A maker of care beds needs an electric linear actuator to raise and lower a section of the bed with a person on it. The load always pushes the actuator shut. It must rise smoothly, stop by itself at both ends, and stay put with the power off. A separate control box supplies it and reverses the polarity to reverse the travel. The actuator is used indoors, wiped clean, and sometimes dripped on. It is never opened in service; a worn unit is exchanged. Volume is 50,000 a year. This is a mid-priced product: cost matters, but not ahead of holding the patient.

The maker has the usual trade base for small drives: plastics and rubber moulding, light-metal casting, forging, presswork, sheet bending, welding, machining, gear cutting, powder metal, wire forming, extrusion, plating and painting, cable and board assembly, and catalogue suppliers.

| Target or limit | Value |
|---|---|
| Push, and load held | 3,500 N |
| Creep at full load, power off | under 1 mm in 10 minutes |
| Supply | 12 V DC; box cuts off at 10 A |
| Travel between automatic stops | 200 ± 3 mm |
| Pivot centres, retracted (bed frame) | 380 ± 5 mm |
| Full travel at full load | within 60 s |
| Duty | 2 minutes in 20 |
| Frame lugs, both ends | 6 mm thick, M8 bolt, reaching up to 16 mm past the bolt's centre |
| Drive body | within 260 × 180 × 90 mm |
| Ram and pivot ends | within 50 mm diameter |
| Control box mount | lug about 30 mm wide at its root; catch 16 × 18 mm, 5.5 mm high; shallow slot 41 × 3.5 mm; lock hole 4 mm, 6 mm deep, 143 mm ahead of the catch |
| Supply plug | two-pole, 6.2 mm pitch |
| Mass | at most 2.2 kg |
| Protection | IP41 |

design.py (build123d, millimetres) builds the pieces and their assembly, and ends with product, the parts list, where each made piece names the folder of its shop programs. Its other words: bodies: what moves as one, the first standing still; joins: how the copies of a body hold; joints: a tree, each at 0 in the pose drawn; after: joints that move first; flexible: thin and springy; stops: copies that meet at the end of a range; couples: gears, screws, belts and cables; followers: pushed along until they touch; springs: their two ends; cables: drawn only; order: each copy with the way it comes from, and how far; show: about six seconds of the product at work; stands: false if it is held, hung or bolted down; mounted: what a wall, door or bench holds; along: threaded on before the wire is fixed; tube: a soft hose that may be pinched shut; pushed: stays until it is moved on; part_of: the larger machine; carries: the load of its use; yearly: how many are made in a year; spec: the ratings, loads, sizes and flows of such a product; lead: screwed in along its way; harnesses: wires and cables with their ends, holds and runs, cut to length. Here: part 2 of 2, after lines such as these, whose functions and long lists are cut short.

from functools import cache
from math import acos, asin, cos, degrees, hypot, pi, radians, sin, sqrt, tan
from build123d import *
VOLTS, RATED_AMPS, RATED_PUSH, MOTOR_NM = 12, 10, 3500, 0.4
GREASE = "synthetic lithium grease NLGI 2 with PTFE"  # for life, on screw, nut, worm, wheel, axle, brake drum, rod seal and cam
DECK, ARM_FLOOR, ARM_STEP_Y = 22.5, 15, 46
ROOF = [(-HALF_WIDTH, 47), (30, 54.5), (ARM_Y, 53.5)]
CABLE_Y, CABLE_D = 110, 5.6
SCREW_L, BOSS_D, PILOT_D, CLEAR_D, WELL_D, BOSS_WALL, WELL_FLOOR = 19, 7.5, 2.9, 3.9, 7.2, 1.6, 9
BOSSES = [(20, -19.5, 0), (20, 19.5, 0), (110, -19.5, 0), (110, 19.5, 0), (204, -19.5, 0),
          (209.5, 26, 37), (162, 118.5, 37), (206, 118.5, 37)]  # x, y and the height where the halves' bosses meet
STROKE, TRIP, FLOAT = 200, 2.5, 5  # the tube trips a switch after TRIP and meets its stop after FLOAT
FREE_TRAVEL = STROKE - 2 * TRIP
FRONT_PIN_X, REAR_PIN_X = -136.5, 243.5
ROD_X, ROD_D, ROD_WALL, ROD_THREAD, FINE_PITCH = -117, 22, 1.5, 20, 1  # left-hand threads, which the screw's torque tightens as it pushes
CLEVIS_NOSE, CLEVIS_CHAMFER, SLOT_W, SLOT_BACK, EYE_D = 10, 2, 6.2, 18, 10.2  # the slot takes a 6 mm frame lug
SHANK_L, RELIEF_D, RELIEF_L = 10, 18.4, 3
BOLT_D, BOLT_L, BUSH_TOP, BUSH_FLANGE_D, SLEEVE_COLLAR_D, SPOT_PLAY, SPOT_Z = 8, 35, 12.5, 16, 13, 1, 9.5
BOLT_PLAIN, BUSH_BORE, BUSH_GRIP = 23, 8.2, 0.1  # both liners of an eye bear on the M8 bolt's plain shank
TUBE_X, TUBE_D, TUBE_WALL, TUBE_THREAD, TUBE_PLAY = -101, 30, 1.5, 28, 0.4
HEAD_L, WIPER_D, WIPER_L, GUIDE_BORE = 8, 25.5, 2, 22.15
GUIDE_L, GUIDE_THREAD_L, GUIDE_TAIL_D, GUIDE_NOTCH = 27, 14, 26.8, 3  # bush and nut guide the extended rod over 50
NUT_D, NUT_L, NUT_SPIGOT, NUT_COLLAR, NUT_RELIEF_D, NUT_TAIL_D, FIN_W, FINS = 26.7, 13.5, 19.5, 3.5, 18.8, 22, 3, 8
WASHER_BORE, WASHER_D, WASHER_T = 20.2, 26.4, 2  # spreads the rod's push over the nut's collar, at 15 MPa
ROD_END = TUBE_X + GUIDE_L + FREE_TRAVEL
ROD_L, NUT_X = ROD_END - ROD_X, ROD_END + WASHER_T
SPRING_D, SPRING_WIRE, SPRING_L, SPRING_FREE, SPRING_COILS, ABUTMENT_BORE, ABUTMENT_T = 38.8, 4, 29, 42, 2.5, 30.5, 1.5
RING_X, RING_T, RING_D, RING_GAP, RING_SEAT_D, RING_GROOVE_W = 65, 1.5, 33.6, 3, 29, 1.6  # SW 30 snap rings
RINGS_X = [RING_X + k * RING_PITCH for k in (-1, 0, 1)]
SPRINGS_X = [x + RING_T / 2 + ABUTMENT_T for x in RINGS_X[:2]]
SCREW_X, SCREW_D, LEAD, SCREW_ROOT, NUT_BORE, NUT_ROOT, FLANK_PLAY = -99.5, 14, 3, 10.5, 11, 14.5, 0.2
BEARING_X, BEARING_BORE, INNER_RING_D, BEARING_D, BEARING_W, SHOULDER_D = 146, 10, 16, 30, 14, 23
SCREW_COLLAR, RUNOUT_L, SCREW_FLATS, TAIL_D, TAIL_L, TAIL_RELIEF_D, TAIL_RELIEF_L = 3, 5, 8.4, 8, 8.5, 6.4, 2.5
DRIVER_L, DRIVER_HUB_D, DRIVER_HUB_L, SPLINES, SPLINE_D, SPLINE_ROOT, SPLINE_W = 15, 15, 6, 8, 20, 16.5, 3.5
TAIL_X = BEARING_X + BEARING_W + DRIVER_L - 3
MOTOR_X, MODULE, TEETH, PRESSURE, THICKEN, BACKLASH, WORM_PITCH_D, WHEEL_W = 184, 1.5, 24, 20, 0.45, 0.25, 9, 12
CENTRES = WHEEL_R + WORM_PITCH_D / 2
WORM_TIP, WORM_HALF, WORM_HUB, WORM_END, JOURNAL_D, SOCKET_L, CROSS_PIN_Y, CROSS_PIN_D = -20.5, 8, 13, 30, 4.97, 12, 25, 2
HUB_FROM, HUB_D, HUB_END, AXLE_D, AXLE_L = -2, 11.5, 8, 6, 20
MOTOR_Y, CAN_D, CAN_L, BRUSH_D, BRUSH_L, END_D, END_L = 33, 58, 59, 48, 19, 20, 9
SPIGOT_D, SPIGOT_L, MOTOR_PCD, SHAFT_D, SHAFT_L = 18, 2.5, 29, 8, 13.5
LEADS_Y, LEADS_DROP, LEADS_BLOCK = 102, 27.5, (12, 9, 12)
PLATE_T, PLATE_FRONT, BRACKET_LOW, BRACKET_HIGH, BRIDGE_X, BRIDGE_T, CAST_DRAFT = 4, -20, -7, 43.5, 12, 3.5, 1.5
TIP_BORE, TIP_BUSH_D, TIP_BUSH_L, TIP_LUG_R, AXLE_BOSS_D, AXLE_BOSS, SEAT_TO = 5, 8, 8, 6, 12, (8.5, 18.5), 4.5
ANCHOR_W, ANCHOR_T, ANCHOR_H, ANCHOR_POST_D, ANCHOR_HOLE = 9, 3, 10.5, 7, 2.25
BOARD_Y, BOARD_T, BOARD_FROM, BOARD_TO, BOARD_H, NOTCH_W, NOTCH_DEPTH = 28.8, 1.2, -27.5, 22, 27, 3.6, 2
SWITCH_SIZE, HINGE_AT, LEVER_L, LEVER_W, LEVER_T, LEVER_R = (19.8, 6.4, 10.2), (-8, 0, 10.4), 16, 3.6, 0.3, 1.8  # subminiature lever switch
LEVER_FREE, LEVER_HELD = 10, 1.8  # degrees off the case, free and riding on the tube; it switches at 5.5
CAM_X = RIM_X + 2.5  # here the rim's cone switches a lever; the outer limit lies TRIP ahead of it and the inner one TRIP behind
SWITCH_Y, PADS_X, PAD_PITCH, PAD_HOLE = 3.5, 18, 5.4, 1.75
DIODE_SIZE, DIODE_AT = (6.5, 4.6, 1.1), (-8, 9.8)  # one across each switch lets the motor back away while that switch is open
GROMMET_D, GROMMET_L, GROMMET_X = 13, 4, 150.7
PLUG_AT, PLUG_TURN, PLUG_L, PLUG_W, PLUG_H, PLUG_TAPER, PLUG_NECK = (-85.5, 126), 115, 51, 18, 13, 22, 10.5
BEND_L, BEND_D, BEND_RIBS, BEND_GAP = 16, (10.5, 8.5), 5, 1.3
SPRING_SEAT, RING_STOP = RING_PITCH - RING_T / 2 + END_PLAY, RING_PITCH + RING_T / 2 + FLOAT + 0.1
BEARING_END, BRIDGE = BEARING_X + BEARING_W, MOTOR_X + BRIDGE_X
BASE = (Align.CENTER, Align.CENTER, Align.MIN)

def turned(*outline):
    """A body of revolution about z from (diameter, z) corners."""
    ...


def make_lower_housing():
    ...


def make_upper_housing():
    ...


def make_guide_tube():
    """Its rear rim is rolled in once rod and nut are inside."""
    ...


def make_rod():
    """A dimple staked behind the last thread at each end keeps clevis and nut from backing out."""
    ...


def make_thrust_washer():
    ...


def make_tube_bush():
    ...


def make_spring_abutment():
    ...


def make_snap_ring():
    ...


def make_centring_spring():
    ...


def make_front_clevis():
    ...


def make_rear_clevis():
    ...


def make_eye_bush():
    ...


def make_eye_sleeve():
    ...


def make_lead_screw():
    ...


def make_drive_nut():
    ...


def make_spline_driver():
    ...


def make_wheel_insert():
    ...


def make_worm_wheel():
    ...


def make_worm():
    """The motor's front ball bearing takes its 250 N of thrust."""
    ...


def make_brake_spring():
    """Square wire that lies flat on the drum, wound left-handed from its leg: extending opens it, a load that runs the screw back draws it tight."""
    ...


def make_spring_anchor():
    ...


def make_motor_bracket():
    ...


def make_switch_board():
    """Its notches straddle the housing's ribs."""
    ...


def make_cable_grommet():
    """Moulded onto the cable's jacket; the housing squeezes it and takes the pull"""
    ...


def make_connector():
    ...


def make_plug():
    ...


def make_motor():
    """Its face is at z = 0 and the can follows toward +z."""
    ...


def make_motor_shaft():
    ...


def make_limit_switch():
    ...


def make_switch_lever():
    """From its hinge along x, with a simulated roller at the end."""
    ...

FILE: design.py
def ring(inside, outside, length):
    return turned((inside, 0), (outside, 0), (outside, length), (inside, length))


def dowel(d, length):
    return turned((0, 0), (0.8 * d, 0), (d, 0.1 * d), (d, length - 0.1 * d), (0.8 * d, length), (0, length))


def hexagon(height, inside):
    """The chamfered 13 mm hexagon of M8 bolts and nuts."""
    with BuildPart() as part:
        with BuildSketch():
            RegularPolygon(6.5, 6, major_radius=False)
        extrude(amount=height)
        add(turned((inside, 0), (12.9, 0), (15.1, 0.8), (15.1, height - 0.8), (12.9, height), (inside, height)), mode=Mode.INTERSECT)
    return part.part


def make_pivot_bolt():
    with BuildPart() as part:
        add([hexagon(5.3, 0), turned((0, -BOLT_L), (6.8, -BOLT_L), (BOLT_D, 0.6 - BOLT_L), (BOLT_D, 0), (0, 0))])
    return part.part


def make_pivot_nut():
    with BuildPart() as part:
        add([hexagon(6.8, BOLT_D), turned((BOLT_D, 6.8), (12.2, 6.8), (12.2, 8.3), (10.4, 9.2), (BOLT_D, 9.2))])
    return part.part


def make_housing_screw():
    return turned((0, -SCREW_L), (0.7, -SCREW_L), (3.5, 2.8 - SCREW_L), (3.5, 0), (6.6, 0), (6.6, 1.7), (4.5, 2.9), (0, 2.9))


def cap_screw(length):
    with BuildPart() as part:
        add(turned((0, -length), (3.1, -length), (4, 0.5 - length), (4, 0), (7, 0), (7, 3.6), (6.3, 4), (0, 4)))
        with BuildSketch(Plane.XY.offset(4)):
            RegularPolygon(1.5, 6, major_radius=False)
        extrude(amount=-2.2, mode=Mode.SUBTRACT)
    return part.part


def on_screw(x):
    """A piece's z laid along the screw."""
    return Location((x, 0, DECK), (0, 90, 0))


def on_motor(y):
    """A piece's z laid along the motor's shaft."""
    return Location((MOTOR_X, y, DECK + CENTRES), (-90, 0, 0))


def facing_screw(x, y, z):
    """A piece's z pointing from the motor arm toward the screw."""
    return Location((x, y, DECK + z), (90, 0, 0))


PLUG = Location((*PLUG_AT, PLUG_H / 2), (0, 0, PLUG_TURN))
PLUG_OUT = -PLUG.x_axis.direction
BOARD = facing_screw(CAM_X, BOARD_Y, 0)
SWITCHES = [Location((way * TRIP - HINGE_AT[0] - LEVER_L, way * SWITCH_Y, BOARD_T)) for way in (1, -1)]  # inner, outer
HINGES = [BOARD * seat * Pos(HINGE_AT) for seat in SWITCHES]

if __name__ == "__main__":
    over = Rot(180, 0, 0)
    plate = MOTOR_Y - PLATE_T
    spring, bush, sleeve, bolt, nut = make_centring_spring(), make_eye_bush(), make_eye_sleeve(), make_pivot_bolt(), make_pivot_nut()
    housing_screw, motor_screw, switch, lever = make_housing_screw(), cap_screw(10), make_limit_switch(), make_switch_lever()
    abutment, snap_ring, diode = make_spring_abutment(), make_snap_ring(), Box(*DIODE_SIZE, align=BASE)
    assembly = Compound(children=[
        Location((0, 0, DECK)) * make_lower_housing(),  # Lower housing-1
        Location((0, 0, DECK)) * make_upper_housing(),  # Upper housing-1
        *[Location((x, y, DECK + z - WELL_FLOOR)) * over * housing_screw for x, y, z in BOSSES],  # Housing screw
        on_screw(TUBE_X) * make_guide_tube(),  # Guide tube-1
        on_screw(TUBE_X) * make_tube_bush(),  # Tube bush-1
        on_screw(TUBE_X - HEAD_L / 2) * Torus(ROD_D / 2 + 0.75, 0.75),  # Rod seal-1
        *[on_screw(x - RING_T / 2) * snap_ring for x in RINGS_X],  # Snap ring
        *[on_screw(x + end) * abutment for x in SPRINGS_X for end in (-ABUTMENT_T, SPRING_L)],  # Spring abutment
        *[on_screw(x) * spring for x in SPRINGS_X],  # Centring spring
        on_screw(ROD_X) * make_rod(),  # Rod-1
        on_screw(ROD_END) * make_thrust_washer(),  # Thrust washer-1
        on_screw(NUT_X) * make_drive_nut(),  # Drive nut-1
        on_screw(FRONT_PIN_X) * make_front_clevis(),  # Front clevis-1
        on_screw(REAR_PIN_X) * over * make_rear_clevis(),  # Rear clevis-1
        *[Location((FRONT_PIN_X, 0, DECK), (turn, 0, 0)) * bush for turn in (0, 180)],  # Eye bush
        *[Location((REAR_PIN_X, 0, DECK), (turn, 0, 0)) * sleeve for turn in (0, 180)],  # Eye sleeve
        *[Location((x, 0, DECK + BUSH_TOP)) * bolt for x in (FRONT_PIN_X, REAR_PIN_X)],  # Pivot bolt
        *[Location((x, 0, DECK - BUSH_TOP)) * over * nut for x in (FRONT_PIN_X, REAR_PIN_X)],  # Pivot nut
        on_screw(SCREW_X) * make_lead_screw(),  # Lead screw-1
        on_screw(BEARING_X) * ring(BEARING_BORE, INNER_RING_D, BEARING_W),  # Bearing inner ring-1
        on_screw(BEARING_X) * ring(INNER_RING_D + 0.2, BEARING_D, BEARING_W),  # Bearing outer ring-1
        on_screw(BEARING_END) * make_spline_driver(),  # Spline driver-1
        on_screw(BEARING_END + DRIVER_L) * hexagon(4, TAIL_D),  # End nut, thread lock-1
        on_screw(MOTOR_X) * make_wheel_insert(),  # Wheel insert-1
        on_screw(MOTOR_X) * make_worm_wheel(),  # Worm wheel-1
        on_screw(MOTOR_X + AXLE_BOSS[1] - AXLE_L) * dowel(AXLE_D, AXLE_L),  # Wheel axle-1
        on_screw(MOTOR_X - MOTOR_PCD / 2) * make_brake_spring(),  # Brake spring-1
        facing_screw(MOTOR_X - MOTOR_PCD / 2, plate, 0) * make_spring_anchor(),  # Spring anchor-1
        Location((MOTOR_X, 0, DECK)) * make_motor_bracket(),  # Motor bracket-1
        on_motor(MOTOR_Y) * make_motor(),  # Motor-1
        on_motor(MOTOR_Y) * make_motor_shaft(),  # Motor shaft-1
        on_motor(0) * make_worm(),  # Worm-1
        on_motor(CROSS_PIN_Y) * Location((-6, 0, 0), (0, 90, 0)) * dowel(CROSS_PIN_D, 12),  # Worm pin-1
        on_motor(WORM_TIP) * ring(TIP_BORE, TIP_BUSH_D, TIP_BUSH_L),  # Tip bush-1
        *[facing_screw(MOTOR_X, plate, CENTRES + way * MOTOR_PCD / 2) * motor_screw for way in (1, -1)],  # Motor screw, thread lock
        facing_screw(MOTOR_X - MOTOR_PCD / 2, plate - ANCHOR_T, CENTRES) * cap_screw(12),  # Anchor screw, thread lock-1
        BOARD * make_switch_board(),  # Switch board-1
        *[BOARD * Pos(DIODE_AT[0], way * DIODE_AT[1], BOARD_T) * diode for way in (1, -1)],  # Bypass diode
        *[BOARD * seat * switch for seat in SWITCHES],  # Limit switch
        *[hinge * Rot(0, -angle, 0) * lever for hinge, angle in zip(HINGES, (LEVER_FREE, LEVER_HELD))],  # Switch lever
        Location((0, CABLE_Y, 0)) * on_screw(GROMMET_X) * make_cable_grommet(),  # Cable grommet-1
        PLUG * make_plug(),  # Plug-1
        PLUG * make_connector(),  # Connector-1
    ])


def made(name, material, finish, **more):
    return {name: {"folder": name.lower().replace(" ", "_"), "material": material, "finish": finish, **more}}


def thread(male, d, z0, z1, pitch=FINE_PITCH, at=(0, 0)):
    return {"male": male, "d": d, "pitch": pitch, "left": d == ROD_THREAD, "from": [*at, z0], "to": [*at, z1]}


MOTOR = (f"DC motor {VOLTS} V {VOLTS * RATED_AMPS} W, {MOTOR_NM} Nm at 1950 rpm, 10% duty, 58 mm, for worm drives: ball bearings, the front one locating for 600 N of thrust, "
         "cross-drilled shaft, with suppression and thermal cut-out")
SWITCH = "subminiature microswitch SPDT 10 A at 14 V DC, simulated-roller lever, PCB pins"
BEARING = "double-row angular-contact ball bearing 3200-2Z, 10x30x14"
PER_MM = 360 / LEAD * TEETH  # degrees of the motor for a millimetre of rod
BLACK = "#2b2b2e plastic"

product = {
    "name": "Electric linear actuator",
    "yearly": 50000,
    "pieces": {
        **made("Lower housing", "PA6-GF30", BLACK),
        **made("Upper housing", "PA6-GF30", BLACK),
        **made("Guide tube", "aluminium 6082-T6", "black paint", set=True, threads=[thread(False, TUBE_THREAD, 0, GUIDE_THREAD_L + 2)]),
        **made("Tube bush", "acetal (POM)", BLACK, threads=[thread(True, TUBE_THREAD, 0, GUIDE_THREAD_L)]),
        **made("Spring abutment", "steel DC01", "zinc steel"),
        **made("Centring spring", "spring steel", "steel"),
        **made("Rod", "stainless steel 304", "stainless steel", set=True, threads=[thread(False, ROD_THREAD, 0, SHANK_L + 1), thread(False, ROD_THREAD, ROD_L, ROD_L - NUT_SPIGOT)]),
        **made("Thrust washer", "steel C45", "steel"),
        **made("Drive nut", "acetal (POM)", "white plastic", threads=[thread(True, ROD_THREAD, -WASHER_T - RELIEF_L, -NUT_SPIGOT)]),
        **made("Front clevis", "free-cutting steel 11SMnPb30", "nickel", threads=[thread(True, ROD_THREAD, ROD_X - FRONT_PIN_X + RELIEF_L, ROD_X - FRONT_PIN_X + SHANK_L)]),
        **made("Rear clevis", "free-cutting steel 11SMnPb30", "nickel"),
        **made("Eye bush", "PA6-GF30", BLACK),
        **made("Eye sleeve", "PA6-GF30", "grey plastic"),
        **made("Lead screw", "steel C45", "steel", threads=[thread(True, TAIL_D, TAIL_X - SCREW_X + TAIL_RELIEF_L, TAIL_X - SCREW_X + TAIL_L, 1.25)]),
        **made("Spline driver", "sintered steel", "steel"),
        **made("Wheel insert", "zinc", "zinc"),
        **made("Worm wheel", "acetal (POM)", "white plastic"),
        **made("Worm", "steel C45", "steel"),
        **made("Brake spring", "spring steel", "steel", flexible=True),
        **made("Spring anchor", "zinc", "zinc"),
        **made("Motor bracket", "aluminium A380", "aluminium"),
        **made("Switch board", "FR4", "green"),
        **made("Cable grommet", "TPE", BLACK),
        **made("Plug", "TPE", BLACK),
        "Housing screw": {"bought": "TAPPING 3.5x19"},
        "Motor screw, thread lock": {"bought": "ISO4762 M4x10"},
        "Anchor screw, thread lock": {"bought": "ISO4762 M4x12"},
        "Pivot bolt": {"bought": f"hexagon bolt M{BOLT_D}x{BOLT_L} class 8.8, plain shank {BOLT_PLAIN}", "material": "steel", "finish": "zinc steel", "grams": 19,
                       "threads": [thread(True, BOLT_D, -BOLT_PLAIN, -BOLT_L, 1.25)]},
        "Pivot nut": {"bought": "ISO7040 M8", "finish": "zinc steel"},
        "End nut, thread lock": {"bought": "ISO4035 M8"},
        "Wheel axle": {"bought": "ISO2338 6x20"},
        "Worm pin": {"bought": "coiled spring pin ISO 8750 2x12", "material": "spring steel", "finish": "blackened steel", "grams": 0.2},
        "Snap ring": {"bought": "snap ring SW 30 for shafts, 30x1.5", "material": "spring steel", "finish": "blackened steel", "grams": 2.6, "flexible": True},
        "Rod seal": {"bought": "ORING 22x1.5", "material": "rubber NBR"},
        "Bearing inner ring": {"bought": BEARING, "material": "steel", "finish": "steel", "grams": 15},
        "Bearing outer ring": {"bought": BEARING, "material": "steel", "finish": "steel", "grams": 35},
        "Tip bush": {"bought": "sintered bronze bush ISO 2795 5x8x8", "material": "sintered bronze", "finish": "bronze", "grams": 1.5},
        "Motor": {"bought": MOTOR, "material": "steel", "finish": "zinc steel", "grams": 620,
                  "threads": [thread(False, 4, 0, 8, 0.7, (p.position.X, p.position.Y)) for p in PolarLocations(MOTOR_PCD / 2, 4)]},
        "Motor shaft": {"bought": MOTOR, "material": "steel", "finish": "steel", "grams": 40},
        "Limit switch": {"bought": SWITCH, "material": "PBT-GF30", "finish": "black plastic", "grams": 1.5},
        "Switch lever": {"bought": SWITCH, "material": "stainless spring steel 301", "finish": "stainless steel", "grams": 0.2},
        "Bypass diode": {"bought": "Schottky diode 10 A 45 V, TO-277A", "material": "epoxy", "finish": "black plastic", "grams": 0.1},
        "Connector": {"bought": "2-pole crimp connector, 6.2 mm pitch, 15 A, with pins", "material": "PA6", "finish": "white plastic", "grams": 3},
    },
    "bodies": {
        "frame": ["Lower housing-1"],
        "rotor": ["Motor shaft-1", "Worm-1", "Worm pin-1"],
        "screw": ["Lead screw-1", "Bearing inner ring-1", "Spline driver-1", "End nut, thread lock-1", "Wheel insert-1", "Worm wheel-1"],
        "rod": ["Rod-1", "Thrust washer-1", "Drive nut-1", "Front clevis-1", "Eye bush-1", "Eye bush-2", "Pivot bolt-1", "Pivot nut-1"],
        "tube": ["Guide tube-1", "Tube bush-1", "Rod seal-1", "Snap ring-1", "Snap ring-2", "Snap ring-3", "Spring abutment-2", "Spring abutment-3"],
        "front abutment": ["Spring abutment-1"],
        "rear abutment": ["Spring abutment-4"],
        "inner lever": ["Switch lever-1"],
        "outer lever": ["Switch lever-2"],
    },
    "joins": [
        *[[f"Snap ring-{k}", "Guide tube-1", "snap"] for k in (1, 2, 3)],
        # Both are screwed home, so threads and end faces share the push; the stakes only keep them from backing out
        ["Rod-1", "Front clevis-1", "stake"],
        ["Rod-1", "Drive nut-1", "stake"],
        *[[f"Eye bush-{k}", "Front clevis-1", "press"] for k in (1, 2)],
        *[[f"Eye sleeve-{k}", "Rear clevis-1", "press"] for k in (1, 2)],
        ["Bearing inner ring-1", "Lead screw-1", "press"],
        ["Worm wheel-1", "Wheel insert-1", "overmould"],
        ["Worm pin-1", "Worm-1", "press"],
        ["Tip bush-1", "Motor bracket-1", "press"],
        ["Wheel axle-1", "Motor bracket-1", "press"],
        *[[f"Limit switch-{k}", "Switch board-1", "solder"] for k in (1, 2)],
        *[[f"Bypass diode-{k}", "Switch board-1", "solder"] for k in (1, 2)],
        ["Plug-1", "Connector-1", "overmould"],
    ],
    "joints": [
        {"name": "motor", "type": "hinge", "on": "frame", "moves": "rotor", "at": [MOTOR_X, MOTOR_Y, DECK + CENTRES], "axis": [0, 1, 0], "range": [-FLOAT * PER_MM, (FREE_TRAVEL + FLOAT) * PER_MM]},
        {"name": "screw", "type": "hinge", "on": "frame", "moves": "screw", "at": [BEARING_X, 0, DECK], "axis": [1, 0, 0]},
        # Unpinned, the rod can also turn; in use the frame's lug in the front clevis keeps rod and nut from turning
        {"name": "rod", "type": "slide", "on": "frame", "moves": "rod", "at": [TUBE_X, 0, DECK], "axis": [-1, 0, 0], "range": [-FLOAT, FREE_TRAVEL + FLOAT]},
        # The round tube can also turn against its springs' friction, which changes nothing
        {"name": "float", "type": "slide", "on": "frame", "moves": "tube", "at": [RING_X, 0, DECK], "axis": [-1, 0, 0], "range": [-FLOAT, FLOAT]},
        *[{"name": f"{end} spring", "type": "slide", "on": "tube", "moves": f"{end} abutment", "at": [RING_X - way * SPRING_SEAT, 0, DECK], "axis": [way, 0, 0], "range": [0, FLOAT]}
          for end, way in (("front", 1), ("rear", -1))],
        *[{"name": f"{end} limit", "type": "hinge", "on": "frame", "moves": f"{end} lever", "at": hinge.position, "axis": [0, 0, 1], "range": [angle - LEVER_FREE, angle]}
          for end, hinge, angle in zip(("inner", "outer"), HINGES, (LEVER_FREE, LEVER_HELD))],
    ],
    "stops": [{"joint": "float", "at": way * FLOAT, "between": [f"Snap ring-{k}", "Lower housing-1"]} for k, way in ((1, 1), (3, -1))],
    "couples": [
        {"follows": "screw", "drive": "motor", "ratio": 1 / TEETH, "between": ["Worm wheel-1", "Worm-1"]},
        {"follows": "rod", "drive": "screw", "ratio": LEAD / 360, "between": ["Drive nut-1", "Lead screw-1"]},
    ],
    "followers": [
        # The nut pushes the tube off centre, and the springs bring it back when the nut leaves
        {"joint": "float", "between": ["Guide tube-1", "Drive nut-1"], "pushed": True},
        {"joint": "float", "between": ["Tube bush-1", "Thrust washer-1"], "pushed": True},
        {"joint": "front spring", "between": ["Spring abutment-1", "Lower housing-1"], "toward": -1},
        {"joint": "rear spring", "between": ["Spring abutment-4", "Lower housing-1"], "toward": -1},
        {"joint": "inner limit", "between": ["Switch lever-1", "Guide tube-1"], "toward": -1},
        {"joint": "outer limit", "between": ["Switch lever-2", "Guide tube-1"], "toward": -1},
    ],
    "springs": [{"copy": f"Centring spring-{k + 1}", "from": [front, [SPRINGS_X[k], 0, DECK]], "to": [rear, [SPRINGS_X[k] + SPRING_L, 0, DECK]]}
                for k, (front, rear) in enumerate((("front abutment", "tube"), ("tube", "rear abutment")))],
    "harnesses": [{
        "name": "Supply", "after": "@plug",
        "ends": {
            "plug": {"on": "Connector-1", "drawn": "Plug-1", "by": "mould", "at": PLUG.position + PLUG_OUT * BEND_L, "out": PLUG_OUT},
            "strip": {"by": "strip", "at": [GROMMET_X + 17.5, CABLE_Y - 2.5, DECK - 1.5], "along": [0.9, -0.4, -0.25]},
            # Soldered on the bench, before the board goes into its slots
            "in": {"board": "Switch board-1", "ref": "J1", "out": [0, 1, 0], "after": "Limit switch-2"},
            "out": {"board": "Switch board-1", "ref": "J2", "out": [0, 1, 0], "after": "Limit switch-2"},
            "motor": {"on": "Motor-1", "by": "lead", "at": [MOTOR_X - LEADS_BLOCK[0] / 2, LEADS_Y, DECK + CENTRES - LEADS_DROP], "out": [-1, 0, 0], "row": [0, 1, 0], "pitch": 3},
        },
        "holds": {"grommet": {"by": "Cable grommet-1", "at": [GROMMET_X + GROMMET_L / 2, CABLE_Y, DECK], "along": [1, 0, 0]}},
        "runs": [["plug", 244, [-66, 101, 5], [-36, 90, 4], [-5, 88, 3], [30, 97, 4], [64, 108, 8], [100, 111, 14], [126, 112, 20], "grommet", 15, "strip", 90, [173, 99, 15], [164, 88, 15], [156, 60, 18], "in"],
                 ["motor", 90, [168, 92, 13], [158, 80, 13], [155, 55, 25], "out"]],
        "wires": [["+12V", "strip.1", "in.1", "1 mm2 brown", RATED_AMPS], ["GND", "strip.2", "in.2", "1 mm2 blue", RATED_AMPS],
                  ["MOTOR", "out.1", "motor.1", "1 mm2 red", RATED_AMPS], ["GND", "out.2", "motor.2", "1 mm2 black", RATED_AMPS]],
        "cables": [{"kind": "2x1 cable", "d": CABLE_D, "from": "plug", "to": "strip", "cores": [["+12V", "1", "1", "brown", RATED_AMPS], ["GND", "2", "2", "blue", RATED_AMPS]]}],
    }],
    # Bush, drive nut and front clevis are screwed in; wheel, plug and grommet are moulded onto insert and cable
    "order": [
        {"group": "drive", "steps": [
            {"put": ["Lead screw-1"]},
            {"put": ["Bearing inner ring-1", "Bearing outer ring-1"], "from": [1, 0, 0], "travel": 40},
            {"put": ["Spline driver-1"], "from": [1, 0, 0], "travel": 30},
            {"put": ["End nut, thread lock-1"], "from": [1, 0, 0], "travel": 10},
            {"group": "ram", "steps": [
                {"put": ["Guide tube-1"]},
                # A press holds each spring down until the ring behind it has snapped in
                *[{"put": [copy], "from": [1, 0, 0], "travel": 115} for copy in (
                    "Snap ring-1", "Spring abutment-1", "Centring spring-1", "Spring abutment-2", "Snap ring-2", "Spring abutment-3", "Centring spring-2", "Spring abutment-4", "Snap ring-3")],
                {"group": "bush", "steps": [{"put": ["Tube bush-1"]}, {"put": ["Rod seal-1"], "from": [-1, 0, 0], "travel": 10}]},
                {"put": ["@bush"], "from": [-1, 0, 0], "travel": 35},
                {"group": "rod", "steps": [{"put": ["Drive nut-1"]}, *[{"put": [copy], "from": [-1, 0, 0], "travel": 25} for copy in ("Thrust washer-1", "Rod-1")]]},
                {"put": ["@rod"], "from": [1, 0, 0], "travel": 260},
            ]},
            {"put": ["@ram"], "from": [-1, 0, 0], "travel": 240, "lead": LEAD, "at": [0, 0, DECK]},
            {"put": ["Front clevis-1"], "from": [-1, 0, 0], "travel": 15},
            {"put": ["Eye bush-1"], "from": [0, 0, 1], "travel": 15},
            {"put": ["Eye bush-2"], "from": [0, 0, -1], "travel": 15},
            {"group": "gear", "steps": [
                {"put": ["Motor-1", "Motor shaft-1"]},
                {"put": ["Worm-1"], "from": [0, -1, 0], "travel": 15},
                {"put": ["Worm pin-1"], "from": [1, 0, 0], "travel": 40},
                {"group": "bracket", "steps": [{"put": ["Motor bracket-1"]}, {"put": ["Tip bush-1"], "from": [0, -1, 0], "travel": 10}]},
                {"put": ["@bracket"], "from": [0, -1, 0], "travel": 60},
                {"put": ["Motor screw, thread lock-1", "Motor screw, thread lock-2"], "from": [0, -1, 0], "travel": 65},
                {"group": "wheel", "steps": [
                    {"put": ["Wheel insert-1"]},
                    {"put": ["Worm wheel-1"], "from": [1, 0, 0], "travel": 20},
                    {"put": ["Brake spring-1"], "from": [-1, 0, 0], "travel": 20},
                    {"put": ["Spring anchor-1"], "from": [0, 1, 0], "travel": 10},
                ]},
                {"put": ["@wheel"], "from": [0, 0, -1], "travel": 40},
                {"put": ["Wheel axle-1"], "from": [1, 0, 0], "travel": 35},
                {"put": ["Anchor screw, thread lock-1"], "from": [0, -1, 0], "travel": 65},
            ]},
            {"put": ["@gear"], "from": [1, 0, 0], "travel": 30},
        ]},
        {"group": "rear eye", "steps": [
            {"put": ["Rear clevis-1"]},
            {"put": ["Eye sleeve-1"], "from": [0, 0, 1], "travel": 15},
            {"put": ["Eye sleeve-2"], "from": [0, 0, -1], "travel": 15},
        ]},
        {"group": "board", "steps": [
            {"put": ["Switch board-1"]},
            {"put": ["Bypass diode-1", "Bypass diode-2"], "from": [0, -1, 0], "travel": 15},
            *[{"put": [f"Limit switch-{k}", f"Switch lever-{k}"], "from": [0, -1, 0], "travel": 15} for k in (1, 2)],
        ]},
        {"put": ["Lower housing-1"]},
        {"put": ["@drive"], "from": [0, 0, 1], "travel": 70},
        {"put": ["@rear eye"], "from": [0, 0, 1], "travel": 70},
        {"put": ["@board"], "from": [0, 0, 1], "travel": 70},
        {"put": ["Cable grommet-1"], "from": [0, 0, 1], "travel": 60},
        {"group": "plug", "steps": [{"put": ["Connector-1"]}, {"put": ["Plug-1"], "from": PLUG_OUT, "travel": 30}]},
        {"put": ["@plug"], "from": [0, 0, 1], "travel": 20},
        {"put": ["Upper housing-1"], "from": [0, 0, 1], "travel": 60},
        {"put": [f"Housing screw-{k + 1}" for k in range(len(BOSSES))], "from": [0, 0, -1], "travel": 75},
        {"put": ["Pivot bolt-1", "Pivot bolt-2"], "from": [0, 0, 1], "travel": 40},
        {"put": ["Pivot nut-1", "Pivot nut-2"], "from": [0, 0, -1], "travel": 15},
    ],
    "show": [
        {"move": {"motor": (FREE_TRAVEL + TRIP) * PER_MM}, "seconds": 3, "steady": True},
        {"move": {"motor": -TRIP * PER_MM}, "seconds": 3, "steady": True},
    ],
    "carries": [{"on": ["Front clevis-1"], "newtons": RATED_PUSH, "way": [1, 0, 0]}],
    "spec": {
        "volts": VOLTS, "watts": VOLTS * RATED_AMPS, "grams": 2140, "lubricant": GREASE,
        "size": [REAR_PIN_X - FRONT_PIN_X + 2 * CLEVIS_NOSE, None, DECK + ROOF[1][1]],
        "work": [{"drive": "motor", "by": "motor", "out": "rod", "travel": STROKE, "newtons": RATED_PUSH, "rated": 1000 * MOTOR_NM}],
        "loads": [{"joint": "screw", "newton_metres": 4.6}],
        "mates": [[f"{end} clevis-1", "clevis for a 6 mm lug and an 8 mm bolt"] for end in ("Front", "Rear")],
    },
    "stands": False,
    "mounted": ["Rear clevis-1"],  # it pivots there, and the bed's moving frame holds the front clevis
    "part_of": "adjustable bed",
}
